**Background**

Solicitors, clinics and private studies furnish their rooms in a traditional style. They ask us for a high-back swivel armchair to go with their desks: upholstered, rolling, adjustable in height, and able to lean back. The ordinary office chair works well but looks out of place there. We expect to sell 300 a year.

We are a small furniture works with wood machining, joinery, finishing, upholstery and light metalwork. Local firms cast, mould, cut, bend, plate and coat for us, and the office-furniture trade supplies standard parts.

**Goals**

- Carry sitters of 50 to 130 kg. They can lean back at least 12 degrees and come upright again, set the resistance by hand, and lock the seat upright.
- Seat no higher than 450 mm at its lowest, under an 80 kg sitter. It rises by at least 90 mm, worked from the seat with no more than 50 N.
- Padding to at least 550 mm above the unloaded seat, at the middle of the back.
- At least 430 mm clear between the arm pads.

**Constraints**

- Loads: 1,300 N on the seat, 560 N backward on the back 420 mm above the seat frame's underside, and on either arm 750 N down or 400 N outward.
- Strength, stability and durability to EN 1335, with 100,000 full leans.
- The base stays within a 900 mm circle, whichever way its castors point.
- Mass no more than 30 kg.
- Heated offices, 30 to 65 % relative humidity.
- Parts that wear must be exchangeable for standard office-chair parts, with no work on the frame.
- Factory cost no more than 700 euros.

---

**Where the loads go**

A 130 kg sitter and a chair of some 26 kg put about 1,550 N on the floor. I take half of that, 780 N, on one castor when someone sits on the edge. The push on the back makes 560 N × 0.42 m = 235 N m where back meets seat. The outward push on an arm, 313 mm above the frame's underside, makes 125 N m at the foot of its support. These three loads size the joints.

**Five feet and a steel heart**

With the castor stems 340 mm out and the wheels trailing inward by 19 mm, five feet keep the tipping line 321 × cos 36° = 260 mm from the column. Four feet need stems at 386 mm for the same distance. They would sweep an 880 mm circle, almost the whole allowance, and bend each leg more.

The legs are beech, for the look. Dowelled into a wooden hub, they would hang on glue alone: 780 N at 329 mm from the root is 257 N m, on and off all day. A cast metal base avoids that, but a die at perhaps 30,000 euros adds 20 euros a chair over five years, and the wood is lost.

So a 12 mm star plate of S355 is welded to a turned steel socket, and the legs are screwed on above it. Each root is coped to the socket and thrusts on it, while the plate takes the pull below. The two forces lie about 49 mm apart, so each is 5.2 kN. That is 1.7 kN on each of three 6 × 60 screws, which should bear some 4.4 kN, and a peak of 4.6 MPa on the end grain. The plate's arms stop at 152 mm; run out to the castors, they would add 2.3 kg.

**Leaning about the column**

A pivot under the knees keeps the feet on the floor. But 150 mm ahead of the column, a 1,300 N sitter already makes 195 N m when upright. A pivot 22 mm ahead makes 29 N m, which a compact spring can carry. I accept that the seat's front edge rises about 65 mm at full tilt.

The tilt unit is bought complete, because developing and testing our own would break the cost aim. I specify 15 degrees, a 115 N/mm spring on a 64 mm arm, 25 to 80 N m upright and 120 N m more at the stop. A knob under the front sets the spring. Lifting the paddle works the column's valve, and pushing it inward locks the tilt. The valve pin needs 80 N at 30 mm from the shaft, so a hand at 70 mm gives 34 N.

The column is a standard gas spring with 100 mm of lift and 1 in 20 cones, 50 mm below and 28 mm above. Both cones hold by friction and can be driven apart for exchange.

**A seat that sinks**

Hand-tied coil springs need about 100 mm of height and padding on top, which would start the seat higher, with the limit already close. Foam on a board is cheap but hardly sinks. Woven webbing under 53 mm of foam is low and gives way. The rails are 65 mm high, so the webbing lies 45 mm above the two bearers that carry the tilt unit. I estimate 31 mm of sag under 1,300 N.

**A back upholstered on the bench**

One glued frame for seat and back would make the upholsterer work round corners. I make the back a separate frame of two stiles, a crest and a lower rail, upholster it flat, then fix it to the seat. Two M8 bolts run through the rear rail into cross dowels in the side rails, 53 mm above the frame's underside. The 235 N m pulls each with 2.2 kN if the joint pivots on its bottom edge; I allow 2.5 kN. That presses about 20 MPa on the wood behind each cross dowel, along the grain. Glue and screws add to this.

Leather over a deep pad suits the style. It is folded into pleats by hand, and fourteen buttons on twines hold them.

**Arms outside the sitter**

Posts standing on the side rails would centre the pads over the rails and leave 400 mm between them. I put the posts on the rails' outer faces, which gives about 485 mm. Each post is let in 6 mm, glued, and held from inside by two M6 bolts in threaded inserts. If one post takes the whole 400 N, its upper insert sees 2.1 kN, against an estimated 4.5 kN. With 750 N on its pad, the 44 × 38 mm arm bends at about 6 MPa.

**Making three hundred**

- **Show wood:** beech, routed from planed boards with the grain along each piece, then stained and lacquered. Glue faces stay bare. The collar round the column is turned.
- **Straight rails, bearers and corner blocks:** sawn and drilled, with the rails' recesses routed.
- **Star and socket:** the star is laser-cut and drilled, the socket turned. The socket's cone is finished after welding, which would distort it.
- **Foam:** moulded in simple moulds or cut with a band knife, so the seat and back pads have flat backs.
- **Leather and cloth:** knife-cut, then nailed or stapled.
- **Bought:** column, tilt unit, castors with 11 mm stems, webbing, nails, buttons and fastenings.

**Order of assembly**

1. Glue up the seat frame; add blocks, bearers and tee nuts.
2. Web, pad and cover the seat.
3. Join each arm to its post, then fix the posts to the rails.
4. Build and upholster the back; spread the glue, offer it up from behind, then bolt and screw it.
5. Pad the arms and staple on the dust cloth.
6. Press the column into the tilt unit and bolt the unit under the seat.
7. Weld, finish and coat the hub; add legs, castors and collar.
8. Lower the body into the hub.
9. Draw in the buttons, knot the twines, and nail the outer back over the knots and bolt heads.

**Check against the brief**

- **Seat height:** to be tested. The free crown is 491 mm up. Webbing should give some 25 mm under 80 kg, so the foam must give 16 mm.
- **Lift:** 100 mm, over 90, met. **Paddle:** 34 N, under 50, met by calculation.
- **Lean:** the travel is 15 degrees and the lock is there, but the range of sitters is missed at its light end and, by estimate, just missed at its heavy end. At the loosest setting the spring returns 145 N m at the stop, while I estimate that 80 kg makes only 130. Light sitters stop short. I chose the spring for 130 kg, which by the same estimate makes about 210, slightly more than the 200 of the tightest setting, so a heavy sitter may not come upright. A standard tilt unit with the same holes, cone, height, lever and lock but a wider range of resistance must replace it, confirmed by its supplier for 50 kg at 12 degrees and 130 kg at the stop, then tested with both sitters.
- **Padding:** 614 mm above the seat, over 550, met.
- **Between the arm pads:** about 485 mm, over 430, met. Behind the pads the arms close in to about 405 mm at the back frame.
- **Base circle:** about 785 mm, under 900, met.
- **Mass:** about 26 kg by estimate; to be weighed.
- **Loads and EN 1335:** calculated only, to be tested. The post inserts need a pull test, as the lower one lies 23 mm from end grain. The castors are rated 80 kg each, as 780 N on one is 780 / 9.81 = 79.5 kg. That leaves no real margin, and the half share is my assumption, so the load on one castor must be measured before release. The common 40 kg castor would carry half of the 780 N, and a castor that breaks can throw the sitter. The supplier must confirm the rating for this stem and 50 mm wheels; larger wheels would raise the seat.
- **100,000 leans:** to be tested. At the tightest setting the 115 N/mm spring isn't shown to last, as my estimate puts it close to its limit, and the new unit's must push harder, so its supplier must show a cycle test.
- **Humidity:** to be tested. The back's glued joints are 80 to 116 mm wide across the grain and need dry beech.
- **Wear parts:** met for the mechanisms. Column, castors and tilt unit are standard, and the dust cloth leaves the unit's bolts open. Missed for the upholstery, which is made for this chair and nailed on. A question to the buyer: may an upholsterer renew it with pads and covers from us?
- **Cost:** not costed, so the 700 euros aren't shown to be kept; parts and working hours must be priced first. The bought mechanisms, the laser-cut star in place of a casting, and the flat-built back serve it.

**The wrong spring**

The model that follows still has the 115 N/mm spring. By the estimate above, 50 kg makes about 80 N m at the stop and 130 kg about 210. These lie 130 apart, while this knob shifts the moment by only 55. Another spring alone won't cover that, so the unit has to be chosen with its supplier, and its spring and knob drawn anew. This holds up the release, and so do the open tests, the pricing and the buyer's answer on the upholstery.

design.py (build123d, millimetres) builds the pieces and their assembly, and ends with product, the parts list, where each made piece names the folder of its shop programs. Part 1 of 2:

FILE: design.py
"""High-back swivel armchair: beech frame, buttoned leather, tilt unit, gas column, five-star base."""
from functools import cache
from math import asin, cos, dist, exp, hypot, pi, radians, sin, tan, tanh

from build123d import *


# Fastenings and sheet goods
DOWEL_D, THIN_DOWEL, DOWEL_L = 10, 8, 40
SCREW_D, SCREW_CLEAR, SCREW_PILOT, SHORT_SCREW, LONG_SCREW = 5, 5.5, 3.5, 45, 70
LEG_SCREW_D, LEG_CLEAR, LEG_PILOT, LEG_SCREW_L = 6, 6.6, 4.2, 60
M6_CLEAR, M8_CLEAR, M6_WASHER, M8_WASHER = 7, 9, (6.4, 18, 1.6), (8.4, 24, 2)
M6_BARREL, M8_BARREL, BARREL_PLAY = (10, 14), (12, 16), 0.2  # cross dowels: diameter, length
INSERT_D, INSERT_L, INSERT_PILOT, POST_WASHER = 12, 20, 9.5, (6.6, 22, 2)  # M6 insert on an 8.5 core, with its pilot for hardwood
TEE_FLANGE, TEE_BARREL, TEE_L, TEE_T = 19, 7.7, 15, 1.3
NAIL_HEAD, NAIL_DOME, NAIL_L, NAIL_SHANK = 9.5, 3, 13, 1.3
NAIL_PITCH, SEAT_NAIL_PITCH = 11, 12
LEATHER, CLOTH, CLOTH_IN = 1, 1, 7
WEB_W, WEB_T, WEB_LAP, STAPLE_ROWS = 50, 1.5, 22, (5, 12)
WEB_STAPLE, HEM_STAPLE, BITE = 12, 8, 0.3  # legs, and how far a crown or head is driven into the cloth

# Base, in floor coordinates
LEGS, FIRST_LEG = 5, -88.5
LEG_ROOT, LEG_TIP = 30, 366
ROOT_W, TIP_W = 43.5, 31
ROOT_TOP, ROOT_UNDER, TIP_UNDER = 164, 76, 62
LEG_TOP = [(92, ROOT_TOP, 80), (195, 113, 220), (LEG_TIP, 110, 26)]  # corners: reach, height, radius
LEG_LEVEL = (55, 320)  # the underside falls between these
COVE = 3
CASTOR_AT, CASTOR_WAYS = 340, (15, 205, 170, 235, -55)
SLEEVE_D, SLEEVE_HOLE, SLEEVE_L, SLEEVE_RIM = 13, 12.9, 24, 1
STAR_T, STAR_W, STAR_RING, STAR_REACH, BEAD = 12, 26, 72, 152, 6
LEG_SCREWS = (72, 102, 132)
SPIGOT_D, SPIGOT_L = 2 * LEG_ROOT - 0.4, 4  # centres the collar between the legs' roots
SOCKET_D, SOCKET_FOOT, SOCKET_TOP = 2 * LEG_ROOT, 70, ROOT_TOP - SPIGOT_L - 1
COLLAR_BORE, COLLAR_H = 52, 103
COLLAR_LINE = [(41.5, 0), (43.5, 20), (38, 40), (33, 72)]  # radius, height: tangent arcs
COLLAR_EDGE = 3

# Gas column, DIN 4550: 50 and 28 mm cones of 1 in 20
TUBE_D, TUBE_L, TUBE_CONE, TAPER = 50, 205, 60, 1 / 20
RAM_D, RAM_CONE, COLUMN_L, STROKE = 28, 45, 255, 100
VALVE_D, VALVE_H, VALVE_PUSH = 8, 6, 3
COLUMN_FOOT = 67

# Castor: 50 mm wheels, 11 x 22 stem
WHEEL_D, WHEEL_W, CASTOR_W, CASTOR_H, TRAIL, STEM_D, STEM_L = 50, 16.5, 48, 61, 19, 11, 22

# Seat frame: z = 0 is its underside, the column is its origin
SEAT_Z = 368
SEAT_HALF, SEAT_FRONT, SEAT_BOW, SEAT_CORNER = 257.5, -285, 1400, 30
SEAT_REAR, SPLAY = 235, 7.5
SHOW_H, SEAT_NAIL_Z = 40, 47
RAIL_H, RAIL_T, FRONT_JOINT, REAR_JOINT = 65, 32, -222, 195
SKIRT, HEM = 1.5, 8  # rebate for the leather, and its flat hem on the rear rail
RAIL_DOWELS = {FRONT_JOINT: (12, 33, 54), REAR_JOINT: (12, 33)}
BEARER_W, BEARER_T, BEARER_LAP, BEARER_SCREWS, TEE_HOLE = 80, 20, 26, 44, 8  # the webbing can sag 45 above them
BLOCK_L, BLOCK_W, BLOCK_T, BLOCK_Z, BLOCK_SCREWS = 116, 34, 28, 32, 68
SEAT_WEBS, CROSS_WEBS = (-150, -50, 50, 150), (-135, -45, 45, 135)
CUSHION_H, CUSHION_LIP, CUSHION_REAR, CUSHION_TOE = 57, 7, 232, 5
CUSHION_IN = (235, 235, 220)  # how far its crown lies in from the sides, front and rear

# Back: x across, y up the rake, z out of its face
RAKE, BACK_T = 8, 34
BACK_EDGE = (822, [(420, 25.5), (170, 77.5), (-1400, 13)])  # height, then tangent arcs: radius, degrees
NAIL_LINE = (751, [(500, 19), (100, 82), (-1650, 11)])
NAIL_FOOT = 78
GROOVE_OUT, GROOVE_END, GROOVE_R, GROOVE_DEEP = 16.5, 325, 4, 2.5
ROUND_R, ROUND_END, ROUND_PILOT = 12, 310, 4
REAR_ROUND = 5
FLANGE, PAD_IN, REBATE_IN, OPENING_IN, REBATE_DEEP = 5, 6.5, 8, 38, 10  # from the nail line
JOINT_AT, JOINT_SLOPE, CREST_DOWELS = (220, 700), 25, (-11, 13)
BACK_RAIL_DOWELS, BACK_SCREWS, BACK_SCREW_Y = (24, 56, 88), (-190, -75, -25, 25, 75, 190), 32
BACK_BOLT_AT, BACK_BOLT_L, BACK_BOLT_SINK, BACK_BARREL_Y = (212, 268, 53), 120, 25, 158  # in the seat frame
BACK_WEBS, OUTER_OUT, OUTER_FOOT, OUTER_PITCH = (-84, 84), 29, 6, 53
BACK_WEB_SPAN = (88, 729)
BUTTON_D, BUTTON_PITCH, ROW_PITCH, TOP_ROW, ROW_COUNTS = 15, 84, 140, 627, (4, 3, 4, 3)
CROWN, ROLL, DIMPLE, PLEAT_DEEP, PLEAT_GAP, PLEAT_R, TWINE_HOLE = 42, 28, 0.5, 6.5, 5, 1.6, 6

# Arm: z = 0 is its top, y = 0 the middle of its pad
ARM_AT, ARM_SLOPE = (26, 22, 313), 7  # from the side rail's outer face
ARM_W, ARM_T, ARM_BEND, ARM_RADII = 44, 38, 97, (600, 385)
ARM_LINE = [(260, 2, 0), (200, -6, 150), (125, 0, 150), (-102, 0, 12), (-120, -14, 14), (-175, -16, 26),
            (-175, -50, 6), (-160, -50, 8), (-146, -ARM_T, 8.5), (270, -ARM_T, 0)]
ARM_BOLT_AT, ARM_BOLT_SKEW, ARM_BOLT_L, ARM_BOLT_SINK, ARM_DOWEL_AT = (210, 255, -29), 20, 70, 16, (223, 271)  # in the back
PAD_L, PAD_DROP, PAD_H, PAD_BULGE, PAD_NAIL_IN = 190, 36, 25, 9, 6
PAD_ROWS = [(0, 1), (30, 0.97), (54, 0.84), (69, 0.62), (78, 0.32), (83, -0.1)]  # from the middle: plumpness
POST_AT, POST_LEAN, POST_T, POST_SPAN, POST_EDGE = -118, 25, 36, (14, -332), 3
POST_OUTER = [(34, POST_SPAN[0], 0), (41, -68, 400), (60, -183, 170), (24, -298, 120), (23, POST_SPAN[1], 0)]
POST_LET_IN, POST_SHOULDER, POST_BOLTS, POST_BOLT_L, POST_DOWELS = 6, -242, (-297, -263), 45, (22, 9)
POST_INNER = [(-POST_LET_IN, POST_SPAN[1], 0), (-POST_LET_IN, POST_SHOULDER - POST_LET_IN, 4), (0, POST_SHOULDER, 6.5),
              (0, -221, 80), (18, -163, 130), (7.5, POST_SPAN[0], 0)]

# Tilt unit, bought complete; in the seat frame's coordinates
TILT, PIVOT, HANGER, SHAFT = 15, (-22, -14), (-86, -20), (30, -35)
PLATE_W, PLATE_L, BOLTS_X, BOLTS_Y, PLATE_BOLT_L = 180, 230, 150, 200, 25
PLATE_Y = (FRONT_JOINT + REAR_JOINT) / 2  # in the middle of the bearers, which so fit either way round
STEEL, HOUSING_W, FLOOR, NOSE, BUSH_D, PIN_D, PLAY = 3, 58, -51, -34, 38, 10, 0.1
SHAFT_END, LOCK, LIFT, BALL_D = -190, 8, 8.5, 3.5
PAWL_LINE = [(-35, -3), (-20, -3), (-2, -11.5), (6, -11.5), (14, -13), (14, 3), (6, 8), (-12, 8), (-35, 3)]
PADDLE_L, PADDLE_W, PADDLE_T, PADDLE_DROOP = 80, 40, 9, 20
SPRING_D, SPRING_WIRE, SPRING_FOOT = 43, 7.5, -118  # 8.25 coils of oil-tempered wire, ends ground, set and peened
BOLT_D, BOLT_PITCH, EYE_W, NUT_SPAN, LOOSEN, TIGHTEN = 12, 1.75, 44, (10, 26), 6, 1.5
KNOB_D, KNOB_H, KNOB_FLOOR, KNOB_RIBS, RIB_H, COVER_D, COVER_H, WALL = 54, 55, 4, 10, 47, 47, 48, 1.5

UP, DOWN = (Align.CENTER, Align.CENTER, Align.MIN), (Align.CENTER, Align.CENTER, Align.MAX)
SIDES = (1, -1)
BUTTON_ROWS = [TOP_ROW - k * ROW_PITCH for k in range(len(ROW_COUNTS))]
BUTTONS = [((i - (n - 1) / 2) * BUTTON_PITCH, y) for y, n in zip(BUTTON_ROWS, ROW_COUNTS) for i in range(n)]


def facing(at, way, x_dir=None):
    return Plane(at, x_dir=x_dir, z_dir=way).location


def seat_half(y, inset=0):
    return SEAT_HALF - y * tan(radians(SPLAY)) - inset / cos(radians(SPLAY))


def rounded_line(corners):
    """A run of straight lines through (x, y, radius), with each corner rounded by its own radius."""
    with BuildLine() as line:
        FilletPolyline([c[:2] for c in corners], radius=[c[2] for c in corners[1:-1]])
    return line.wire()


# Where the frames lie in the seat frame, for the right (1) and left (-1) side
SEAT = Pos(0, 0, SEAT_Z)
BACK = Pos(0, SEAT_REAR, 0) * Rot(90 - RAKE, 0, 0)
SIDE = {s: Pos(s * SEAT_HALF, 0, 0) * Rot(0, 0, s * SPLAY) for s in SIDES}
ARM = {s: SIDE[s] * Pos(s * ARM_AT[0], *ARM_AT[1:]) * Rot(-ARM_SLOPE, 0, 0) for s in SIDES}
POST = {s: ARM[s] * Pos(-s * ARM_AT[0], POST_AT, -ARM_T) * Rot(ARM_SLOPE + POST_LEAN, 0, 0) for s in SIDES}
BEARER = {s: Pos(s * BOLTS_X / 2, 0, 0) for s in SIDES}
FRONT_BLOCK = {s: Pos(s * seat_half(FRONT_JOINT, RAIL_T), FRONT_JOINT, BLOCK_Z) * Rot(0, 0, s * (45 + SPLAY / 2)) for s in SIDES}
REAR_BLOCK = {s: Pos(s * seat_half(REAR_JOINT, RAIL_T), REAR_JOINT, BLOCK_Z) * Rot(0, 0, s * (135 + SPLAY / 2)) for s in SIDES}
FRONT_ANGLE, REAR_ANGLE = 90 - SPLAY, 90 + SPLAY
LEG_PLACES = [Rot(0, 0, FIRST_LEG + k * 360 / LEGS) for k in range(LEGS)]


def block_depth(angle):
    return BLOCK_L / 2 / tan(radians(angle / 2))


# Dowels, screws and bolts; a screw's place is its head, and a barrel's z points out of its hole
seat_dowels = [facing((s * seat_half(y, RAIL_T / 2 + 1), y, z), (0, 1, 0)) for y, heights in RAIL_DOWELS.items() for s in SIDES for z in heights]
block_screws = [block[s] * facing((e * BLOCK_SCREWS / 2, block_depth(angle), 0), (0, 1, 0))
                for block, angle in ((FRONT_BLOCK, FRONT_ANGLE), (REAR_BLOCK, REAR_ANGLE)) for s in SIDES for e in SIDES]
bearer_screws = [BEARER[s] * facing((e * BEARER_SCREWS / 2, y, 0), (0, 0, -1))
                 for s in SIDES for e in SIDES for y in (FRONT_JOINT - BEARER_LAP / 2, REAR_JOINT + BEARER_LAP / 2)]
post_bolts = [POST[s] * facing((-s * RAIL_T, 0, z), (-s, 0, 0)) for s in SIDES for z in POST_BOLTS]
post_inserts = [place * Pos(0, 0, POST_LET_IN - RAIL_T) for place in post_bolts]
post_dowels = [POST[s] * Pos(s * POST_DOWELS[0], e * POST_DOWELS[1], -e * POST_DOWELS[1] * tan(radians(ARM_SLOPE + POST_LEAN)) - 3) for s in SIDES for e in SIDES]
back_screws = [BACK * facing((x, BACK_SCREW_Y, -BACK_T), (0, 0, -1)) for x in BACK_SCREWS]
back_bolts = [facing((s * BACK_BOLT_AT[0], *BACK_BOLT_AT[1:]), (0, 1, 0)) for s in SIDES]
back_barrels = [facing((s * BACK_BOLT_AT[0], BACK_BARREL_Y, BACK_BOLT_AT[2]), (-s, 0, 0), (0, 1, 0)) for s in SIDES]
arm_dowels = [BACK * Pos(s * ARM_DOWEL_AT[0], ARM_DOWEL_AT[1], 0) for s in SIDES]
arm_bolts = [BACK * Pos(s * ARM_BOLT_AT[0], *ARM_BOLT_AT[1:]) * Rot(0, 180 + s * ARM_BOLT_SKEW, 0) for s in SIDES]
arm_barrels = [place * facing((0, 0, 8 - ARM_BOLT_L), (0, -1, 0), (0, 0, 1)) for place in arm_bolts]
leg_screws = [facing((r, 0, ROOT_UNDER), (0, 0, -1)) for r in LEG_SCREWS]


def seen_from(frame, places):
    return [frame.inverse() * place for place in places]


def dowel_holes(places, d=DOWEL_D):
    with Locations(places):
        Hole(d / 2, DOWEL_L / 2 + 1)


def screw_holes(places, d=SCREW_D, clear=SCREW_CLEAR):
    with Locations(places):
        CounterSinkHole(clear / 2, d, SHORT_SCREW, 90)


def pilot_holes(places, length, d=SCREW_PILOT):
    with Locations(places):
        Hole(d / 2, length + 1)


def bolt_holes(places, clear, length, sink=0):
    with Locations(places):
        Cylinder(clear / 2, length + 3, align=DOWN, mode=Mode.SUBTRACT)
        if sink:
            Cylinder(sink / 2, sink, align=UP, mode=Mode.SUBTRACT)


def barrel_holes(places, d, length):
    with Locations(places), Locations((0, 0, -length / 2 - 0.5)):
        Cylinder((d + BARREL_PLAY) / 2, 2 * length, align=UP, mode=Mode.SUBTRACT)


# ---------------------------------------------------------------- Base

def leg_flank(side):
    """The plane of one tapered flank; its x runs along the leg and its y upward."""
    slope = (ROOT_W - TIP_W) / 2 / (LEG_TIP - LEG_ROOT)
    along = Vector(1, -side * slope, 0)
    return Plane((0, side * (ROOT_W / 2 + slope * LEG_ROOT), 0), x_dir=along, z_dir=along.cross(Vector(0, 0, 1)))


def leg_top(past=0):
    return rounded_line([(LEG_ROOT - past, ROOT_TOP, 0), *LEG_TOP, (LEG_TIP, TIP_UNDER - past, 0)])


def cove_path(side, past):
    return leg_flank(side) * leg_top(past)


def star_recess():
    with BuildSketch(Plane.XY.offset(ROOT_UNDER + STAR_T)) as recess:
        SlotOverall(2 * STAR_REACH + 2, STAR_W + 2)
    return recess.sketch


def hub_recess():
    """Room for the star plate's ring and the weld on top of it."""
    with BuildSketch(Plane.XY.offset(ROOT_UNDER + STAR_T + BEAD)) as recess:
        Circle(STAR_RING / 2 + 1.5)
    return recess.sketch


def make_leg():
    """Its root is mitred to its neighbours and coped to the socket, on which it thrusts; the star plate takes the pull below."""
    with BuildPart() as leg:
        with BuildSketch(Plane.XZ):
            with BuildLine():
                add(leg_top())
                Polyline((LEG_TIP, TIP_UNDER), (LEG_LEVEL[1], TIP_UNDER), (LEG_LEVEL[0], ROOT_UNDER), (0, ROOT_UNDER), (0, ROOT_TOP), (LEG_ROOT, ROOT_TOP))
            make_face()
        extrude(amount=ROOT_W, both=True)
        for s in SIDES:
            split(bisect_by=leg_flank(s), keep=Keep.TOP if s > 0 else Keep.BOTTOM)
            split(bisect_by=Plane.YZ.rotated((0, 0, s * (90 - 180 / LEGS))).offset(0.1))
        Hole(SOCKET_D / 2, ROOT_TOP + 1)
        for s in SIDES:
            path = cove_path(s, 10)
            with BuildSketch(Plane(path @ 0, z_dir=path % 0)):  # cove along the top edge
                Circle(COVE)
            sweep(path=path, mode=Mode.SUBTRACT)
        for recess in (star_recess(), hub_recess()):
            extrude(recess, -ROOT_UNDER, mode=Mode.SUBTRACT)
        pilot_holes(leg_screws, LEG_SCREW_L, LEG_PILOT)
        with Locations((CASTOR_AT, 0, TIP_UNDER)):
            Hole(SLEEVE_HOLE / 2, SLEEVE_L + 1)
    return leg.part


def make_star_plate():
    with BuildPart() as star:
        with BuildSketch(Plane.XY.offset(ROOT_UNDER)):
            Circle(STAR_RING / 2)
            with PolarLocations(STAR_REACH / 2, LEGS):
                SlotOverall(STAR_REACH, STAR_W)
            Circle(SOCKET_D / 2 + 0.2, mode=Mode.SUBTRACT)
        extrude(amount=STAR_T)
        screw_holes([turn * place for turn in PolarLocations(0, LEGS).locations for place in leg_screws], LEG_SCREW_D, LEG_CLEAR)
    return star.part


def socket_bore():
    """Radius and height up the socket: the column's 50 mm cone, then room for its tube."""
    neck = COLUMN_FOOT + TUBE_CONE
    return [(TUBE_D / 2 + TAPER / 2 * (z - neck), z) for z in (SOCKET_FOOT, neck + 20)] + [(TUBE_D / 2 + TAPER * 10, SOCKET_TOP)]


def make_hub_socket():
    """Its cone is finished after the star plate is welded on."""
    with BuildPart() as socket:
        with BuildSketch(Plane.XZ):
            Polygon((SOCKET_D / 2, SOCKET_TOP), *socket_bore()[::-1], (SOCKET_D / 2, SOCKET_FOOT), align=None)
        revolve(axis=Axis.Z)
    return socket.part


def collar_line():
    """The collar's outside, from the top of its bore down to its foot."""
    (foot, belly, flank, waist), neck = COLLAR_LINE, COLLAR_LINE[-1][0]
    with BuildLine() as line:
        Line((COLLAR_BORE / 2, COLLAR_H), (neck - COLLAR_EDGE, COLLAR_H))
        arc = JernArc((neck - COLLAR_EDGE, COLLAR_H), (1, 0), COLLAR_EDGE, -90)
        arc = Line(arc @ 1, waist)
        for point in (flank, belly, foot):
            arc = TangentArc(arc @ 1, point, tangent=arc % 1)
    return line.wire()


def make_collar():
    with BuildPart() as collar:
        with BuildSketch(Plane.XZ):
            with BuildLine():
                add(collar_line())
                Polyline(COLLAR_LINE[0], (SPIGOT_D / 2, 0), (SPIGOT_D / 2, -SPIGOT_L), (COLLAR_BORE / 2, -SPIGOT_L), (COLLAR_BORE / 2, COLLAR_H))
            make_face()
        revolve(axis=Axis.Z)
    return collar.part


# ---------------------------------------------------------------- Seat frame

def seat_plan(side=0, front=0, rear=0, corner=SEAT_CORNER, flare=0, rounded=4):
    """The seat from above, drawn in by so much at its sides, front and rear."""
    half = [(seat_half(y, side) - y * tan(radians(flare)), y) for y in (2 * SEAT_FRONT, SEAT_REAR - rear)]
    with BuildSketch() as plan:
        Polygon(*half, *[(-x, y) for x, y in half[::-1]], align=None)
        with Locations((0, SEAT_FRONT + SEAT_BOW)):
            Circle(SEAT_BOW - front, mode=Mode.INTERSECT)
        fillet(plan.vertices().sort_by(Axis.Y)[:rounded], corner)
    return plan.sketch


def skirt_plan(grow=0):
    return seat_plan(SKIRT - grow, SKIRT - grow, -RAIL_H, SEAT_CORNER - SKIRT + grow, rounded=2)


def bearer_recess():
    """Under the front and rear rails, which so rest on the bearers."""
    with BuildSketch(Plane.XY.offset(BEARER_T)) as recess, Locations((0, PLATE_Y)):
        RectangleRounded(BOLTS_X + BEARER_W + 22, REAR_JOINT - FRONT_JOINT + 2 * BEARER_LAP + 1, 11)
    return recess.sketch


@cache
def seat_blank():
    """The seat frame's outside: show wood below, a rebate for the leather above, a bevel for the back. The edges under the webbing are eased by hand."""
    with BuildPart() as blank:
        extrude(seat_plan(rear=-RAIL_H, rounded=2), SHOW_H, dir=(0, 0, 1))
        extrude(skirt_plan(), RAIL_H, dir=(0, 0, 1))
        split(bisect_by=Plane(BACK))
        extrude(bearer_recess(), -BEARER_T, mode=Mode.SUBTRACT)
    return blank.part


def make_front_rail():
    with BuildPart() as rail:
        add(seat_blank())
        split(bisect_by=Plane.XZ.offset(-FRONT_JOINT))
        dowel_holes(seat_dowels)
        pilot_holes(block_screws + bearer_screws, SHORT_SCREW)
    return rail.part


def make_rear_rail():
    with BuildPart() as rail:
        add(seat_blank())
        split(bisect_by=Plane.XZ.offset(-REAR_JOINT), keep=Keep.BOTTOM)
        dowel_holes(seat_dowels)
        pilot_holes(block_screws + bearer_screws, SHORT_SCREW)
        pilot_holes(back_screws, LONG_SCREW)
        bolt_holes(back_bolts, M8_CLEAR, BACK_BOLT_L)
    return rail.part


def post_housing(side):
    """Its floor, across the side rail's outer face."""
    with BuildSketch(Plane(SIDE[side].inverse() * POST[side] * facing((-side * POST_LET_IN, 0, POST_BOLTS[0]), (side, 0, 0), (0, 1, 0)))) as floor:
        Rectangle(POST_T + 0.2, 3 * RAIL_H)
    return floor.sketch


@cache
def make_right_rail():
    here = SIDE[1].inverse()
    with BuildPart() as rail:
        with BuildSketch(Plane.XZ):
            Polygon((-RAIL_T, 0), (0, 0), (0, SHOW_H), (-SKIRT, SHOW_H), (-SKIRT, RAIL_H), (-RAIL_T, RAIL_H), align=None)
        extrude(amount=-SEAT_FRONT, both=True)
        split(bisect_by=Plane(here * facing((0, FRONT_JOINT, 0), (0, 1, 0))))
        split(bisect_by=Plane(here * facing((0, REAR_JOINT, 0), (0, -1, 0))))
        extrude(post_housing(1), POST_LET_IN, mode=Mode.SUBTRACT)
        dowel_holes(seen_from(SIDE[1], seat_dowels))
        pilot_holes(seen_from(SIDE[1], block_screws), SHORT_SCREW)
        bolt_holes(seen_from(SIDE[1], post_bolts), M6_CLEAR, POST_BOLT_L)
        bolt_holes(seen_from(SIDE[1], back_bolts), M8_CLEAR, BACK_BOLT_L)
        barrel_holes(seen_from(SIDE[1], back_barrels), *M8_BARREL)
    return rail.part


def make_left_rail():
    return mirror(make_right_rail(), Plane.YZ)

PLATE_BOLTS = [(s * BOLTS_X / 2, PLATE_Y + e * BOLTS_Y / 2) for s in SIDES for e in SIDES]


def make_bearer():
    with BuildPart() as bearer:
        with Locations((0, PLATE_Y)):
            Box(BEARER_W, REAR_JOINT - FRONT_JOINT + 2 * BEARER_LAP, BEARER_T, align=UP)
        screw_holes(seen_from(BEARER[1], bearer_screws))
        with Locations([(0, y) for x, y in PLATE_BOLTS if x > 0]):  # for M6 tee nuts
            Hole(TEE_HOLE / 2)
    return bearer.part

def corner_block(angle):
    depth, nose = block_depth(angle), BLOCK_L / 2 - BLOCK_W * tan(radians(angle / 2))
    with BuildPart() as block:
        with BuildSketch():
            Polygon((nose, depth - BLOCK_W), (BLOCK_L / 2, depth), (-BLOCK_L / 2, depth), (-nose, depth - BLOCK_W), align=None)
        extrude(amount=BLOCK_T / 2, both=True)
        screw_holes([facing((e * BLOCK_SCREWS / 2, depth, 0), (0, 1, 0)) for e in SIDES])
    return block.part


def make_front_block():
    return corner_block(FRONT_ANGLE)


def make_rear_block():
    return corner_block(REAR_ANGLE)


# ---------------------------------------------------------------- Back frame

def back_line(shape, grow=0, foot=0):
    """A line round the back, from its right foot over the top to its left foot."""
    top, arcs = shape
    with BuildLine() as line:
        at, way = Vector(0, top + grow), Vector(1, 0)
        for radius, degrees in arcs:
            arc = JernArc(at, way, abs(radius + grow), -degrees if radius > 0 else degrees)
            at, way = arc @ 1, arc % 1
        Line(at, (at.X, 0))
        mirror(about=Plane.YZ)
    whole = line.wire()
    return whole.trim(foot / whole.length, 1 - foot / whole.length) if foot else whole


def back_face(shape, grow=0, foot=0):
    line = back_line(shape, grow, foot)
    with BuildSketch() as face:
        with BuildLine():
            add(line)
            Line(line @ 0, line @ 1)
        make_face()
    return face.sketch


INNER_HALF = back_face(NAIL_LINE, -OPENING_IN).vertices().group_by(Axis.Y)[0].sort_by(Axis.X)[-1].X
BACK_RAIL_H = NAIL_FOOT + OPENING_IN
CREST_JOINT = {s: Pos(s * JOINT_AT[0], JOINT_AT[1], 0) * Rot(0, 0, s * JOINT_SLOPE) for s in SIDES}
DOWEL_Z = -(BACK_T + REBATE_DEEP) / 2 + 1
crest_dowels = [facing((CREST_JOINT[s] * Pos(s * x, 0, DOWEL_Z)).position, (0, 1, 0)) for s in SIDES for x in CREST_DOWELS]
rail_dowels = {s: [facing((s * INNER_HALF, y, DOWEL_Z), (1, 0, 0)) for y in BACK_RAIL_DOWELS] for s in SIDES}


def round_path():
    """Path of the cutter that rounds the front edge; the round stops above the arms."""
    return back_line(BACK_EDGE, ROUND_PILOT, ROUND_END)


def groove_path():
    return Pos(0, 0, GROOVE_R - GROOVE_DEEP) * back_line(NAIL_LINE, GROOVE_OUT, GROOVE_END)


def moulding(path, section):
    """What a cutter of this half section (radius, height) takes out along a path."""
    start = Plane(path @ 0, x_dir=Vector(0, 0, 1).cross(path % 0), z_dir=path % 0)
    with BuildPart() as cut:
        with BuildSketch(start):
            add(section)
            mirror(about=Plane.YZ)
        sweep(path=path)
        with Locations(path @ 0, path @ 1):
            add(revolve(Plane.XZ * section, Axis.Z, mode=Mode.PRIVATE))
    return cut.part


@cache
def back_hoop():
    """Stiles and crest as one, before the joints are cut."""
    with BuildSketch() as rounder:
        with Locations((0, -ROUND_R)):
            Rectangle(ROUND_R + ROUND_PILOT + 1, ROUND_R + 2, align=Align.MIN)
        with Locations((ROUND_R + ROUND_PILOT, -ROUND_R)):  # the cutter stays 0.1 off both faces
            Circle(ROUND_R + 0.1, mode=Mode.SUBTRACT)
    with BuildSketch() as ball:
        Circle(GROOVE_R)
        split(bisect_by=Plane.YZ)
    with BuildPart() as hoop:
        extrude(back_face(BACK_EDGE), BACK_T, dir=(0, 0, -1))
        fillet(hoop.edges().group_by(Axis.Z)[0].sort_by(Axis.Y)[1:], REAR_ROUND)
        add(moulding(round_path(), rounder.sketch), mode=Mode.SUBTRACT)
        add(moulding(groove_path(), ball.sketch), mode=Mode.SUBTRACT)
        extrude(back_face(NAIL_LINE, -OPENING_IN), BACK_T, dir=(0, 0, -1), mode=Mode.SUBTRACT)
    return hoop.part


def rebate(grow=0):
    with BuildSketch() as plan:
        add(back_face(NAIL_LINE, grow - REBATE_IN, NAIL_FOOT + REBATE_IN - grow))
        fillet(plan.vertices().group_by(Axis.Y)[0], 12)
    return plan.sketch


@cache
def make_right_stile():
    with BuildPart() as stile:
        add(back_hoop())
        split(bisect_by=Plane.YZ)
        split(bisect_by=Plane(CREST_JOINT[1] * Rot(90, 0, 0)))
        extrude(rebate(), REBATE_DEEP, dir=(0, 0, -1), mode=Mode.SUBTRACT)
        dowel_holes(crest_dowels + rail_dowels[1] + seen_from(BACK, arm_dowels))
        screw_holes(seen_from(BACK, back_screws))
        bolt_holes(seen_from(BACK, back_bolts), M8_CLEAR, BACK_BOLT_L, BACK_BOLT_SINK)
        bolt_holes(seen_from(BACK, arm_bolts), M6_CLEAR, ARM_BOLT_L, ARM_BOLT_SINK)
    return stile.part


def make_left_stile():
    return mirror(make_right_stile(), Plane.YZ)


def make_crest():
    with BuildPart() as crest:
        add(back_hoop())
        for s in SIDES:
            split(bisect_by=Plane(CREST_JOINT[s] * Rot(-90, 0, 0)))
        extrude(rebate(), REBATE_DEEP, dir=(0, 0, -1), mode=Mode.SUBTRACT)
        dowel_holes(crest_dowels)
    return crest.part


def make_back_rail():
    with BuildPart() as rail:
        Box(2 * INNER_HALF, BACK_RAIL_H, BACK_T, align=(Align.CENTER, Align.MIN, Align.MAX))
        extrude(rebate(), REBATE_DEEP, dir=(0, 0, -1), mode=Mode.SUBTRACT)
        dowel_holes(rail_dowels[1] + rail_dowels[-1])
        screw_holes(seen_from(BACK, back_screws))
    return rail.part


# ---------------------------------------------------------------- Arms

def arm_plan():
    """Straight under the pad, then curving in to the stile."""
    with BuildSketch() as plan:
        with BuildLine():
            ends = []
            for x, radius in zip((-ARM_W / 2, ARM_W / 2), ARM_RADII):
                Line((x, -2 * ARM_BEND), (x, ARM_BEND))
                ends.append(JernArc((x, ARM_BEND), (0, 1), radius, asin(180 / radius) * 180 / pi) @ 1)
            Line(*ends)
            Line((-ARM_W / 2, -2 * ARM_BEND), (ARM_W / 2, -2 * ARM_BEND))
        make_face()
    return plan.sketch


def arm_end():
    return Plane(ARM[1].inverse() * BACK)


@cache
def make_right_arm():
    """Its edges are crisp, and only eased in sanding."""
    line = rounded_line(ARM_LINE)
    with BuildPart() as arm:
        with BuildSketch(Plane.YZ):
            with BuildLine():
                add(line)
                Line(line @ 0, line @ 1)
            make_face()
        extrude(amount=2 * ARM_W, both=True)
        extrude(arm_plan(), 2 * ARM_T, both=True, mode=Mode.INTERSECT)
        split(bisect_by=arm_end())
        dowel_holes(seen_from(ARM[1], post_dowels), THIN_DOWEL)
        dowel_holes(seen_from(ARM[1], arm_dowels))
        bolt_holes(seen_from(ARM[1], arm_bolts), M6_CLEAR, ARM_BOLT_L)
        barrel_holes(seen_from(ARM[1], arm_barrels), *M6_BARREL)
    return arm.part


def make_left_arm():
    return mirror(make_right_arm(), Plane.YZ)


@cache
def make_right_post():
    """Its top is cut to the arm's underside; its foot is let into the rail, and ends level with it."""
    with BuildPart() as post:
        with BuildSketch(Plane.XZ):
            with BuildLine():
                add([rounded_line(POST_OUTER), rounded_line(POST_INNER)])
                Line(POST_OUTER[0][:2], POST_INNER[-1][:2])
                Line(POST_OUTER[-1][:2], POST_INNER[0][:2])
            make_face()
        extrude(amount=POST_T / 2, both=True)
        fillet([e for e in post.edges() if POST_SPAN[1] + 1 < e.center().Z < POST_SPAN[0] - 1 and abs(e.center().Y) > 1], POST_EDGE)
        split(bisect_by=Plane.XY.rotated((-ARM_SLOPE - POST_LEAN, 0, 0)), keep=Keep.BOTTOM)
        split(bisect_by=Plane(POST[1].inverse()))
        dowel_holes(seen_from(POST[1], post_dowels), THIN_DOWEL)
        with Locations(seen_from(POST[1], post_inserts)):
            Hole(INSERT_PILOT / 2, INSERT_L + 2)
    return post.part


def make_left_post():
    return mirror(make_right_post(), Plane.YZ)


# ---------------------------------------------------------------- Upholstery

def cushion(grow):
    """The seat pad above the rails: a dome, fuller toward the rear, that swells a little over the front rail."""
    with BuildPart() as pad:
        for k in range(21):
            f = k / 20
            swell = CUSHION_LIP * 7 * f * exp(0.5 - 25 * f * f)
            side, front, rear = (depth * f ** power for depth, power in zip(CUSHION_IN, (2.3, 2.9, 2.9)))
            with BuildSketch(Plane.XY.offset(RAIL_H + (CUSHION_H + grow) * sin(f * pi / 2.05))):
                add(seat_plan(SKIRT + side - grow, SKIRT + front - swell - grow, SEAT_REAR - CUSHION_REAR + rear + CUSHION_TOE * tanh(15 * f) - grow,
                              SEAT_CORNER - SKIRT + grow + 70 * sin(f * f * pi) - 14 * f ** 4, swell / 4 - SPLAY * f ** 3))
        loft()
    return pad.part


def seat_shape(grow=0):
    with BuildPart() as shape:
        add(cushion(grow))
        extrude(Pos(0, 0, SHOW_H) * skirt_plan(grow), RAIL_H - SHOW_H, dir=(0, 0, 1))
        if grow:  # behind the cushion the leather lies flat on the rear rail
            extrude(Pos(0, 0, RAIL_H) * split(skirt_plan(grow / 2), Plane.XZ.offset(-REAR_JOINT), Keep.BOTTOM, mode=Mode.PRIVATE), grow, dir=(0, 0, 1))
    return shape.part


def make_seat_foam():  # with its wadding as one piece
    with BuildPart() as foam:
        add(cushion(0))
        split(bisect_by=Plane.XY.offset(RAIL_H + 2 * WEB_T + CLOTH))
    return foam.part


# The leather is cut round the feet of the posts: (y, z)
POST_NOTCH = [tuple((POST[1] * Pos(-SKIRT, y, z)).position)[1:] for y, z in
              ((-POST_T / 2 - 1, POST_BOLTS[0]), (POST_T / 2 + 1, POST_BOLTS[0]), (POST_T / 2 + 1, POST_SHOULDER + 1), (-POST_T / 2 - 1, POST_SHOULDER + 1))]


def make_seat_cover():
    outer, inner = seat_shape(LEATHER), seat_shape()
    with BuildPart() as cover:
        add(outer)
        add(inner, mode=Mode.SUBTRACT)
        split(bisect_by=Plane.XZ.offset(-CUSHION_REAR - HEM))
        with BuildSketch(Plane.YZ):
            Polygon(*POST_NOTCH, align=None)
        extrude(amount=2 * SEAT_HALF, both=True, mode=Mode.SUBTRACT)
    return cover.part


@cache
def pad_edge():
    line = back_line(NAIL_LINE, -PAD_IN)
    return [(p.X, p.Y, t.X, t.Y) for p, t in zip(line.positions([k / 300 for k in range(301)]), (line % (k / 300) for k in range(301))) if p.X > -5]


def pleats(y):
    """Where the six pleats cross a height: they zigzag from button to button, and run straight beyond."""
    wave = asin(0.98 * cos(pi * (TOP_ROW - min(max(y, BUTTON_ROWS[-1]), TOP_ROW)) / ROW_PITCH)) / asin(0.98)
    return [(k - 2.5) * BUTTON_PITCH / 2 - (-1) ** k * (BUTTON_PITCH / 4 - PLEAT_GAP / 2) * wave for k in range(6)]


def fold(across):
    """A pleat's share of its depth, so far from its rounded bottom."""
    return exp(-hypot(across, PLEAT_R) / 6)


def pad_height(x, y):
    """The back pad over a point: it rolls off to its edge, dips to each button and folds into the pleats."""
    px, py, tx, ty = min(pad_edge(), key=lambda p: dist(p[:2], (abs(x), y)))
    side = ((abs(x) - px) * ty - (y - py) * tx) * (1 if px * ty - (py - TOP_ROW) * tx < 0 else -1)
    rolls = tanh(side / ROLL), tanh((y - NAIL_FOOT - PAD_IN) / ROLL)
    dip = sum(exp(-(((x - bx) / 24) ** 2 + ((y - by) / 34) ** 2) ** 0.8) for bx, by in BUTTONS)
    height = CROWN * (0.85 + 0.15 * tanh(side / 100)) * (1 - DIMPLE * dip) * (min(rolls) if min(rolls) < 0 else rolls[0] * rolls[1])
    side_pleat = fold(y - BUTTON_ROWS[2]) * (1 + tanh((abs(x) - 1.5 * BUTTON_PITCH - 18) / 8)) / 2
    return height - PLEAT_DEEP * tanh(height / 15) * (hypot(*(fold(x - p) ** 3 for p in pleats(y))) ** (1 / 3) + side_pleat)


def pad_point(x, y, grow):
    """On the pad, or on leather of this thickness."""
    height = pad_height(x, y)
    slopes = [(pad_height(x + dx, y + dy) - pad_height(x - dx, y - dy)) / 2 for dx, dy in ((1, 0), (0, 1))] if grow else []
    return Vector(x, y, height + grow * hypot(1, *slopes))


@cache
def back_shape(grow=0):
    """The buttoned pad: a loft of cross sections, each a row of swells from pleat to pleat."""
    step, reach, under, close, sections = ROW_PITCH / 10, 232, -1.5 * CROWN, PLEAT_GAP / 8, []
    heights = [TOP_ROW + k * step for k in range(-40, 11)] + [BUTTON_ROWS[2] + e * d for e in SIDES for d in (3, 7.5)]
    for y in sorted(heights):
        stops, swells = [-reach, *pleats(y), reach], []
        for a, b in zip(stops, stops[1:]):
            n = 16 if reach in (-a, b) else 8
            points = [pad_point(a + close * k + (b - a - close * n) * (k / n - sin(2 * pi * k / n) / (2 * pi)), y, grow) for k in range(n + 1)]
            ends = [pad_point(x + close / 2, y, grow) - pad_point(x - close / 2, y, grow) for x in (a, b)]
            swells.append(Edge.make_spline(points, ends, parameters=list(range(n + 1)), scale=False))
        floor = Polyline(swells[-1] @ 1, (reach, y, under), (-reach, y, under), swells[0] @ 0)
        sections.append(Wire(swells + floor.edges()))
    with BuildPart() as pad:
        add(Solid.make_loft(sections))
        split(bisect_by=Plane.XY)
    return pad.part


def make_back_foam():
    shape, slab = back_shape(), rebate(-1)
    with BuildPart() as foam:
        add(shape)
        extrude(slab, REBATE_DEEP - 2 * WEB_T - CLOTH, dir=(0, 0, -1))
        with Locations(BUTTONS):
            Hole(TWINE_HOLE / 2, CROWN)
    return foam.part


def make_back_cover():  # the pleats are folded by hand from spare leather, and drawn as one skin
    outer, inner = back_shape(LEATHER), back_shape()
    with BuildPart() as cover:
        extrude(back_face(NAIL_LINE, FLANGE, NAIL_FOOT - FLANGE), LEATHER, dir=(0, 0, 1))
        add(outer)
        add(inner, mode=Mode.SUBTRACT)
    return cover.part


def arm_pad(grow=0):
    """The swelling of the arm pad, over the top and both sides."""
    with BuildPart() as pad:
        for y, plump in [(-y, p) for y, p in PAD_ROWS[:0:-1]] + PAD_ROWS:
            top, bottom = PAD_H * plump + grow, -PAD_DROP + 2 * PAD_NAIL_IN - grow
            with BuildSketch(Plane.XZ.offset(y * (1 + 0.6 * grow / PAD_ROWS[-1][0]))), Locations((0, (top + bottom) / 2)):
                RectangleRounded(ARM_W + 2 * (PAD_BULGE * plump + grow), top - bottom, 3 + 18 * plump + grow)
        loft()
    return pad.part


def arm_shape(grow=0):
    with BuildPart() as shape:
        with Locations((0, 0, -PAD_DROP)):
            Box(ARM_W + 2 * grow, PAD_L, PAD_DROP + grow, align=UP)
        if grow:
            fillet(shape.edges().filter_by(Axis.Y).group_by(Axis.Z)[-1], grow)
        add(arm_pad(grow))
    return shape.part


def make_arm_foam():
    with BuildPart() as foam:
        add(arm_pad())
        Box(ARM_W, PAD_L, PAD_DROP, align=DOWN, mode=Mode.SUBTRACT)
        with Locations([(0, e * PAD_L / 2) for e in SIDES]):  # its flanks end before they grow too thin to mould
            Box(2 * ARM_W, PAD_L - 2 * PAD_ROWS[3][0], PAD_DROP, align=DOWN, mode=Mode.SUBTRACT)
    return foam.part


def make_arm_cover():
    with BuildPart() as cover:
        add(arm_shape(LEATHER))
        add(arm_shape(), mode=Mode.SUBTRACT)
    return cover.part


def make_seat_hessian():
    with BuildPart() as cloth:
        extrude(seat_plan(CLOTH_IN, CLOTH_IN, CLOTH_IN), CLOTH, dir=(0, 0, 1))
    return cloth.part


def make_back_hessian():
    with BuildPart() as cloth:
        extrude(rebate(-1), CLOTH, dir=(0, 0, 1))
    return cloth.part


def make_outer_back():
    with BuildPart() as panel:
        extrude(back_face(NAIL_LINE, OUTER_OUT, OUTER_FOOT), LEATHER, dir=(0, 0, 1))
    return panel.part


def make_dust_cloth():
    with BuildPart() as cloth:
        with BuildSketch():
            add(seat_plan(CLOTH_IN, CLOTH_IN))
            with Locations((0, PLATE_Y)):
                RectangleRounded(PLATE_W + 2, PLATE_L + 2, 10, mode=Mode.SUBTRACT)
        extrude(amount=CLOTH)
    return cloth.part


# ---------------------------------------------------------------- Tilt unit, bought: its outside and its moving parts

RAM_TOP = COLUMN_FOOT + COLUMN_L - SEAT_Z
BUSH_L = FLOOR - RAM_TOP + RAM_CONE
BALL_Z = SHAFT[1] + PAWL_LINE[2][1] - 1.25


def across(at):
    return Locations(facing((0, *at), (1, 0, 0)))


def make_housing():
    """Its walls are level in front of the pivot for the upright stop, and slope behind it for the tilt stop."""
    knee = Vector(PIVOT) + Vector(0, -STEEL - PIVOT[1]).rotate(Axis.Z, -TILT)
    nose, tail, low = HANGER[0] - 28, SHAFT[0] + 21, HANGER[1] - 6
    ramp = [(HANGER[0] + 30, NOSE), (HANGER[0] + 47, FLOOR)]
    with BuildPart() as housing:
        with BuildSketch(Plane.YZ):
            Polygon((nose, NOSE), *ramp, (tail, FLOOR), (tail, knee.Y - (tail - knee.X) * tan(radians(TILT))), (knee.X, knee.Y), (PIVOT[0], -STEEL),
                    (HANGER[0] + 18, -STEEL), (HANGER[0] + 12, low), (nose, low), align=None)
        extrude(amount=HOUSING_W / 2, both=True)
        with BuildSketch(Plane.YZ):
            Polygon(*[(y + 1, z + STEEL) for y, z in [(nose + STEEL, NOSE), *ramp, (tail - STEEL, FLOOR)]], (tail - STEEL + 1, 0), (nose + STEEL + 1, 0), align=None)
        extrude(amount=HOUSING_W / 2 - STEEL, both=True, mode=Mode.SUBTRACT)
        for at in (PIVOT, SHAFT):
            with across(at):
                Hole(PIN_D / 2 + PLAY)
        with Locations((0, 0, FLOOR)):  # socket for the column's 28 mm cone, DIN 4550
            Cylinder(BUSH_D / 2, BUSH_L, align=DOWN)
            Cone(RAM_D / 2, RAM_D / 2 - TAPER / 2 * BUSH_L, BUSH_L, align=DOWN, mode=Mode.SUBTRACT)
            Cylinder(RAM_D / 2 + 1, STEEL, align=UP, mode=Mode.SUBTRACT)
        with Locations((0, SHAFT[0], FLOOR + STEEL + 1)):  # holds the detent's ball and spring
            Cylinder(BALL_D / 2 + 1, 15, align=DOWN)
            Hole(BALL_D / 2 + PLAY, 2 * BALL_D)
        with Locations((0, HANGER[0], NOSE)):
            Cylinder(COVER_D / 2, COVER_H, align=DOWN)
            Cylinder(COVER_D / 2 - WALL, COVER_H, align=DOWN, mode=Mode.SUBTRACT)
            Hole(BOLT_D / 2 + 3, STEEL)
    return housing.part

def make_seat_plate():
    """The left cheek is cut away round the lever's shaft; the right one takes it for the lock."""
    front, rear, low, inside = PLATE_Y - BOLTS_Y / 2, PLATE_Y + BOLTS_Y / 2, SHAFT[1] - 14, HOUSING_W / 2 + PLAY
    with BuildPart() as plate:
        with BuildSketch(Plane.YZ):
            Polygon((front, 0), (front, -24), (HANGER[0] - 8, -35), (PIVOT[0] + 14, -35), (SHAFT[0] - 18, low), (SHAFT[0] + 20, low), (rear, -12), (rear, 0), align=None)
        extrude(amount=inside + STEEL, both=True)
        Box(2 * inside, 2 * PLATE_L, -2 * low, mode=Mode.SUBTRACT)
        with BuildSketch(Plane.YZ), Locations((SHAFT[0] - 3, low)):
            SlotOverall(2 * (SHAFT[1] - low + 24), 26, rotation=90)
        extrude(amount=-HOUSING_W, mode=Mode.SUBTRACT)
        with across(SHAFT):
            Hole(PIN_D / 2 + PLAY)
        for at in (PIVOT, HANGER):  # riveted pins
            with across(at):
                Cylinder(PIN_D / 2, 2 * (inside + 2 * STEEL))
        with BuildSketch():
            with Locations((0, PLATE_Y)):
                RectangleRounded(PLATE_W, PLATE_L, 12)
            with Locations(PLATE_BOLTS):
                Circle(4, mode=Mode.SUBTRACT)
        extrude(amount=-STEEL)
    return plate.part

def make_lever_shaft():
    """At rest its pawl's tail lies on the housing's floor and the finger 2 above the release pin; two dimples take the detent."""
    with BuildPart() as shaft:
        with BuildSketch(Plane.YZ.offset(STEEL - HOUSING_W / 2)) as pawl:
            Polygon(*PAWL_LINE, align=None)
            fillet(pawl.vertices().sort_by_distance(PAWL_LINE[1])[0], 5.5)
        extrude(amount=HOUSING_W / 2 + LOCK)
        for d, end in ((PIN_D, HOUSING_W / 2), (PIN_D + 2, -HOUSING_W / 2 - LOCK)):
            with BuildSketch(Plane.YZ.offset(SHAFT_END)):
                Circle(d / 2)
            extrude(amount=end - SHAFT_END)
        with Locations([(x, 0, PAWL_LINE[2][1]) for x in (0, -LOCK)]):
            Hole(1.25, 2)
    return shaft.part


def make_paddle():
    with BuildPart() as paddle:
        with BuildSketch(Plane.XY.rotated((-PADDLE_DROOP, 0, 0))) as blade:
            Polygon((-12, 0), (12, 0), (PADDLE_W / 2, PADDLE_L), (-PADDLE_W / 2, PADDLE_L), align=None)
            fillet(blade.vertices().group_by(Axis.Y)[-1], 16)
        extrude(amount=PADDLE_T / 2, both=True)
        fillet(paddle.edges().filter_by(lambda e: e.center().Y > 10 and e.length > PADDLE_T + 1), 2)
        with across((0, 0)):
            Cylinder(PIN_D, PADDLE_W)
            Cylinder(PIN_D / 2 + 1, PADDLE_W, align=UP, mode=Mode.SUBTRACT)
    return paddle.part


def make_swing_bolt():
    """The knob is captive between a riveted washer below its nut and a shoulder above."""
    r, washer, shoulder, eye = BOLT_D / 2, NUT_SPAN[0] - LOOSEN, NUT_SPAN[1] + TIGHTEN, HANGER[1] - SPRING_FOOT
    with BuildPart() as bolt:
        add(turned((0, -KNOB_FLOOR - 2), (r, -KNOB_FLOOR - 2), (r, washer - 3), (r + 3, washer - 3), (r + 3, washer), (r, washer), (r, shoulder), (r + 2, shoulder), (r + 2, eye), (0, eye)))
        with across((0, eye)):
            Cylinder(PIN_D, EYE_W)
            Hole(PIN_D / 2 + PLAY)
    return bolt.part


def make_knob():
    """A ribbed cup round a steel nut; the spring stands on its floor, at z = 0."""
    with BuildPart() as knob:
        with Locations((0, 0, -KNOB_FLOOR)):
            Cylinder(KNOB_D / 2, KNOB_H, align=UP)
            with PolarLocations(KNOB_D / 2 - 0.5, KNOB_RIBS):
                Cylinder(2, RIB_H, align=UP)
        Cylinder(COVER_D / 2 + WALL, KNOB_H, align=UP, mode=Mode.SUBTRACT)
        Cylinder(BOLT_D + 1, NUT_SPAN[1], align=UP)
        Hole(BOLT_D / 2)
        Hole(BOLT_D / 2 + 4, NUT_SPAN[0])
    return knob.part


# ---------------------------------------------------------------- Bought parts

def turned(*points):
    """A round part from its half section (radius, height)."""
    with BuildPart() as part:
        with BuildSketch(Plane.XZ):
            Polygon(*points, align=None)
        revolve(axis=Axis.Z)
    return part.part


def ring(bore, outside, height):
    return turned((bore / 2, 0), (outside / 2, 0), (outside / 2, height), (bore / 2, height))


def make_column_tube():
    foot, wide = TUBE_D / 2 - TUBE_CONE * TAPER / 2, TUBE_D / 2
    return turned((0, 4), (foot - 2, 4), (foot - 2, 0), (foot, 0), (wide, TUBE_CONE), (wide, TUBE_L), (wide - 1, TUBE_L + 2.5), (RAM_D / 2 + 0.1, TUBE_L + 2.5),
                  (RAM_D / 2 + 0.1, TUBE_L - 80), (wide - 2, TUBE_L - 80), (wide - 2, TUBE_CONE), (foot - 2, 7), (13, 7), (13, 22), (0, 22))


def make_column_ram():
    r, bore = RAM_D / 2, VALVE_D / 2 + 0.1
    return turned((r - 2.5, 22), (r, 22), (r, COLUMN_L - RAM_CONE), (r - RAM_CONE * TAPER / 2, COLUMN_L), (bore, COLUMN_L), (bore, COLUMN_L - 15),
                  (0, COLUMN_L - 15), (0, COLUMN_L - RAM_CONE), (r - 2.5, COLUMN_L - RAM_CONE))


def make_release_pin():
    r, top = VALVE_D / 2, COLUMN_L + VALVE_H
    return turned((0, COLUMN_L - 15 + VALVE_PUSH), (r, COLUMN_L - 15 + VALVE_PUSH), (r, top - 0.8), (r - 0.8, top), (0, top))


AXLE = (TRAIL, 0, WHEEL_D / 2 - CASTOR_H)


def make_castor_stem():
    r = STEM_D / 2
    return turned((0, -24), (4, -24), (4, -1.5), (8, -1.5), (8, 0), (r, 0), (r, STEM_L - 1), (r - 1, STEM_L), (0, STEM_L))


def make_castor_hood():
    gap = CASTOR_W - 2 * WHEEL_W
    with BuildPart() as hood:
        with BuildSketch(Plane.XZ), Locations((AXLE[0], AXLE[2])):
            Circle(WHEEL_D / 2 + 3)
            Rectangle(3 * WHEEL_D, 3 * WHEEL_D, rotation=10, align=(Align.CENTER, Align.MAX), mode=Mode.SUBTRACT)
        extrude(amount=CASTOR_W / 2 - 0.5, both=True)
        fillet(hood.edges().filter_by(GeomType.CIRCLE), 1.5)
        with Locations((0, 0, -1.7)):
            Cylinder(gap / 2 + 3, 38, align=DOWN)
        with Locations(facing(AXLE, (0, 1, 0))):
            Cylinder(WHEEL_D * 0.3, gap)
            with Locations([(0, 0, s * (CASTOR_W + gap) / 4) for s in SIDES]):
                Cylinder(WHEEL_D / 2 + 1, WHEEL_W, mode=Mode.SUBTRACT)
            Hole(3.1, CASTOR_W)
        Hole(4.1, 24.2)
    return hood.part


def make_castor_wheels():
    r, inner, outer = WHEEL_D / 2, CASTOR_W / 2 - WHEEL_W + 0.3, CASTOR_W / 2
    half = [(3, inner), (r, inner), (r, outer - 2), (r - 2, outer), (r - 6, outer), (r - 7, outer - 1), (r - 8, outer), (0, outer)]
    return turned(*half, *[(x, -z) for x, z in half[::-1]])


def make_castor_sleeve():
    return turned((STEM_D / 2, 0), (9, 0), (9, SLEEVE_RIM), (SLEEVE_D / 2, SLEEVE_RIM), (SLEEVE_D / 2, SLEEVE_L), (STEM_D / 2, SLEEVE_L))


def make_nail():
    with BuildPart() as nail:
        with BuildSketch(Plane.XZ):
            with BuildLine():
                TangentArc((0, NAIL_DOME), (NAIL_HEAD / 2, 0), tangent=(1, 0))
                Polyline((NAIL_HEAD / 2, 0), (NAIL_SHANK / 2, 0), (NAIL_SHANK / 2, -NAIL_L), (0, -NAIL_L), (0, NAIL_DOME))
            make_face()
        revolve(axis=Axis.Z)
    return nail.part


def make_button():
    with BuildPart() as button:
        with BuildSketch(Plane.XZ):
            with BuildLine():
                TangentArc((0, 9), (BUTTON_D / 2, 4.5), tangent=(1, 0))
                Polyline((BUTTON_D / 2, 4.5), (1, 0), (0, 0), (0, 9))
            make_face()
        revolve(axis=Axis.Z)
    return button.part


def staple(leg):
    with BuildPart() as wire:
        with Locations((0, 0, 0.65)):
            Box(12.8, 0.95, leg, align=DOWN)
        Box(11.5, 1, leg, align=DOWN, mode=Mode.SUBTRACT)
    return wire.part


def dowel(d):
    r, h = d / 2, DOWEL_L / 2
    return turned((0, -h), (r - 1.5, -h), (r, 1.5 - h), (r, h - 1.5), (r - 1.5, h), (0, h))


def wood_screw(d, length):
    return turned((0, -length), (0.2, -length), (d / 2, 1.2 * d - length), (d / 2, -d / 2), (d, 0), (0, 0))


def make_tee_nut():  # without its four prongs
    return turned((3, TEE_T - TEE_L), (TEE_BARREL / 2, TEE_T - TEE_L), (TEE_BARREL / 2, 0), (TEE_FLANGE / 2, 0), (TEE_FLANGE / 2, TEE_T), (3, TEE_T))


def barrel(thread, d, length):
    with BuildPart() as nut:
        Cylinder(d / 2, length, align=DOWN)
        chamfer(nut.edges().filter_by(GeomType.CIRCLE), 0.5)
        with across((0, -length / 2)):
            Hole(thread / 2)
        Box(2 * d, 1.5, 3, mode=Mode.SUBTRACT)  # the slot shows which way the thread runs
    return nut.part


def hexagon(flats, height):
    with BuildPart() as head:
        with BuildSketch():
            RegularPolygon(flats / 2, 6, major_radius=False)
        extrude(amount=height)
    return head.part


def hex_bolt(d, length):
    return hexagon(*{6: (10, 4), 8: (13, 5.3)}[d]) + Cylinder(d / 2, length, align=DOWN)


def make_arm_bolt():
    return turned((0, -ARM_BOLT_L), (3, -ARM_BOLT_L), (3, 0), (7.25, 0), (7.25, 1), (5.5, 2), (0, 2)) - Pos(0, 0, -0.6) * hexagon(4, 3)


def strap(length, crossings):
    """Webbing is stretched from the roll, cut, and folded back at each end; it rises over the straps that it crosses at these places."""
    humps = [(x + reach, z) for x in sorted(crossings) for reach, z in ((-WEB_W / 2 - 6, 0), (-WEB_W / 2, WEB_T), (WEB_W / 2, WEB_T), (WEB_W / 2 + 6, 0))]
    line = [(-length / 2, 0), *humps, (length / 2, 0)]
    with BuildPart() as web:
        with BuildSketch(Plane.XZ):
            Polygon(*line, *[(x, z + WEB_T) for x, z in line[::-1]], align=None)
            with Locations([(e * (length - WEB_LAP) / 2, WEB_T) for e in SIDES]):
                Rectangle(WEB_LAP, 2 * WEB_T)
        extrude(amount=WEB_W / 2, both=True)
    return web.part


def span(y):
    """Half the width of the back's rebate at a height, less 1.5 of room."""
    return min(abs(p[0]) for p in pad_edge() if abs(p[1] - y) < WEB_W / 2 + 5) + PAD_IN - REBATE_IN - 1.5


# ---------------------------------------------------------------- Rows of nails and staples

def row(line, pitch):
    """Evenly spaced points along a line, each with its direction."""
    n = round(line.length / pitch)
    return [(line @ ((k + 0.5) / n), line % ((k + 0.5) / n)) for k in range(n)]


def outward(line, pitch):
    """The same round the seat, each with the way that points out."""
    return [(p, t.cross(Vector(0, 0, 1)) * (1 if t.cross(Vector(0, 0, 1)).dot(p) > 0 else -1)) for p, t in row(line, pitch)]


def strap_staples(webs, back, over=0):
    """A row across both ends of each strap, so far back from its fold, and through cloth of this thickness over it."""
    return [place * Pos(e * (web.bounding_box().max.X - back), y, 2 * WEB_T + over - BITE) * Rot(0, 0, 90) for place, web in webs for e in SIDES for y in (-16, 0, 16)]


if __name__ == "__main__":
    skirt = Wire(skirt_plan(LEATHER).edges().sort_by(Axis.Y)[:-1])
    seat_nails = [facing(p + (0, 0, SEAT_NAIL_Z), n) for p, n in outward(skirt, SEAT_NAIL_PITCH) if p.Y < CUSHION_REAR]
    seat_nails = [n for n in seat_nails if all(abs((POST[s].inverse() * n).position.Y) > POST_T / 2 + NAIL_HEAD / 2 + 1 for s in SIDES)]
    back_nails = [BACK * Pos(p.X, p.Y, LEATHER) for p, t in row(back_line(NAIL_LINE, 0, NAIL_FOOT), NAIL_PITCH)]
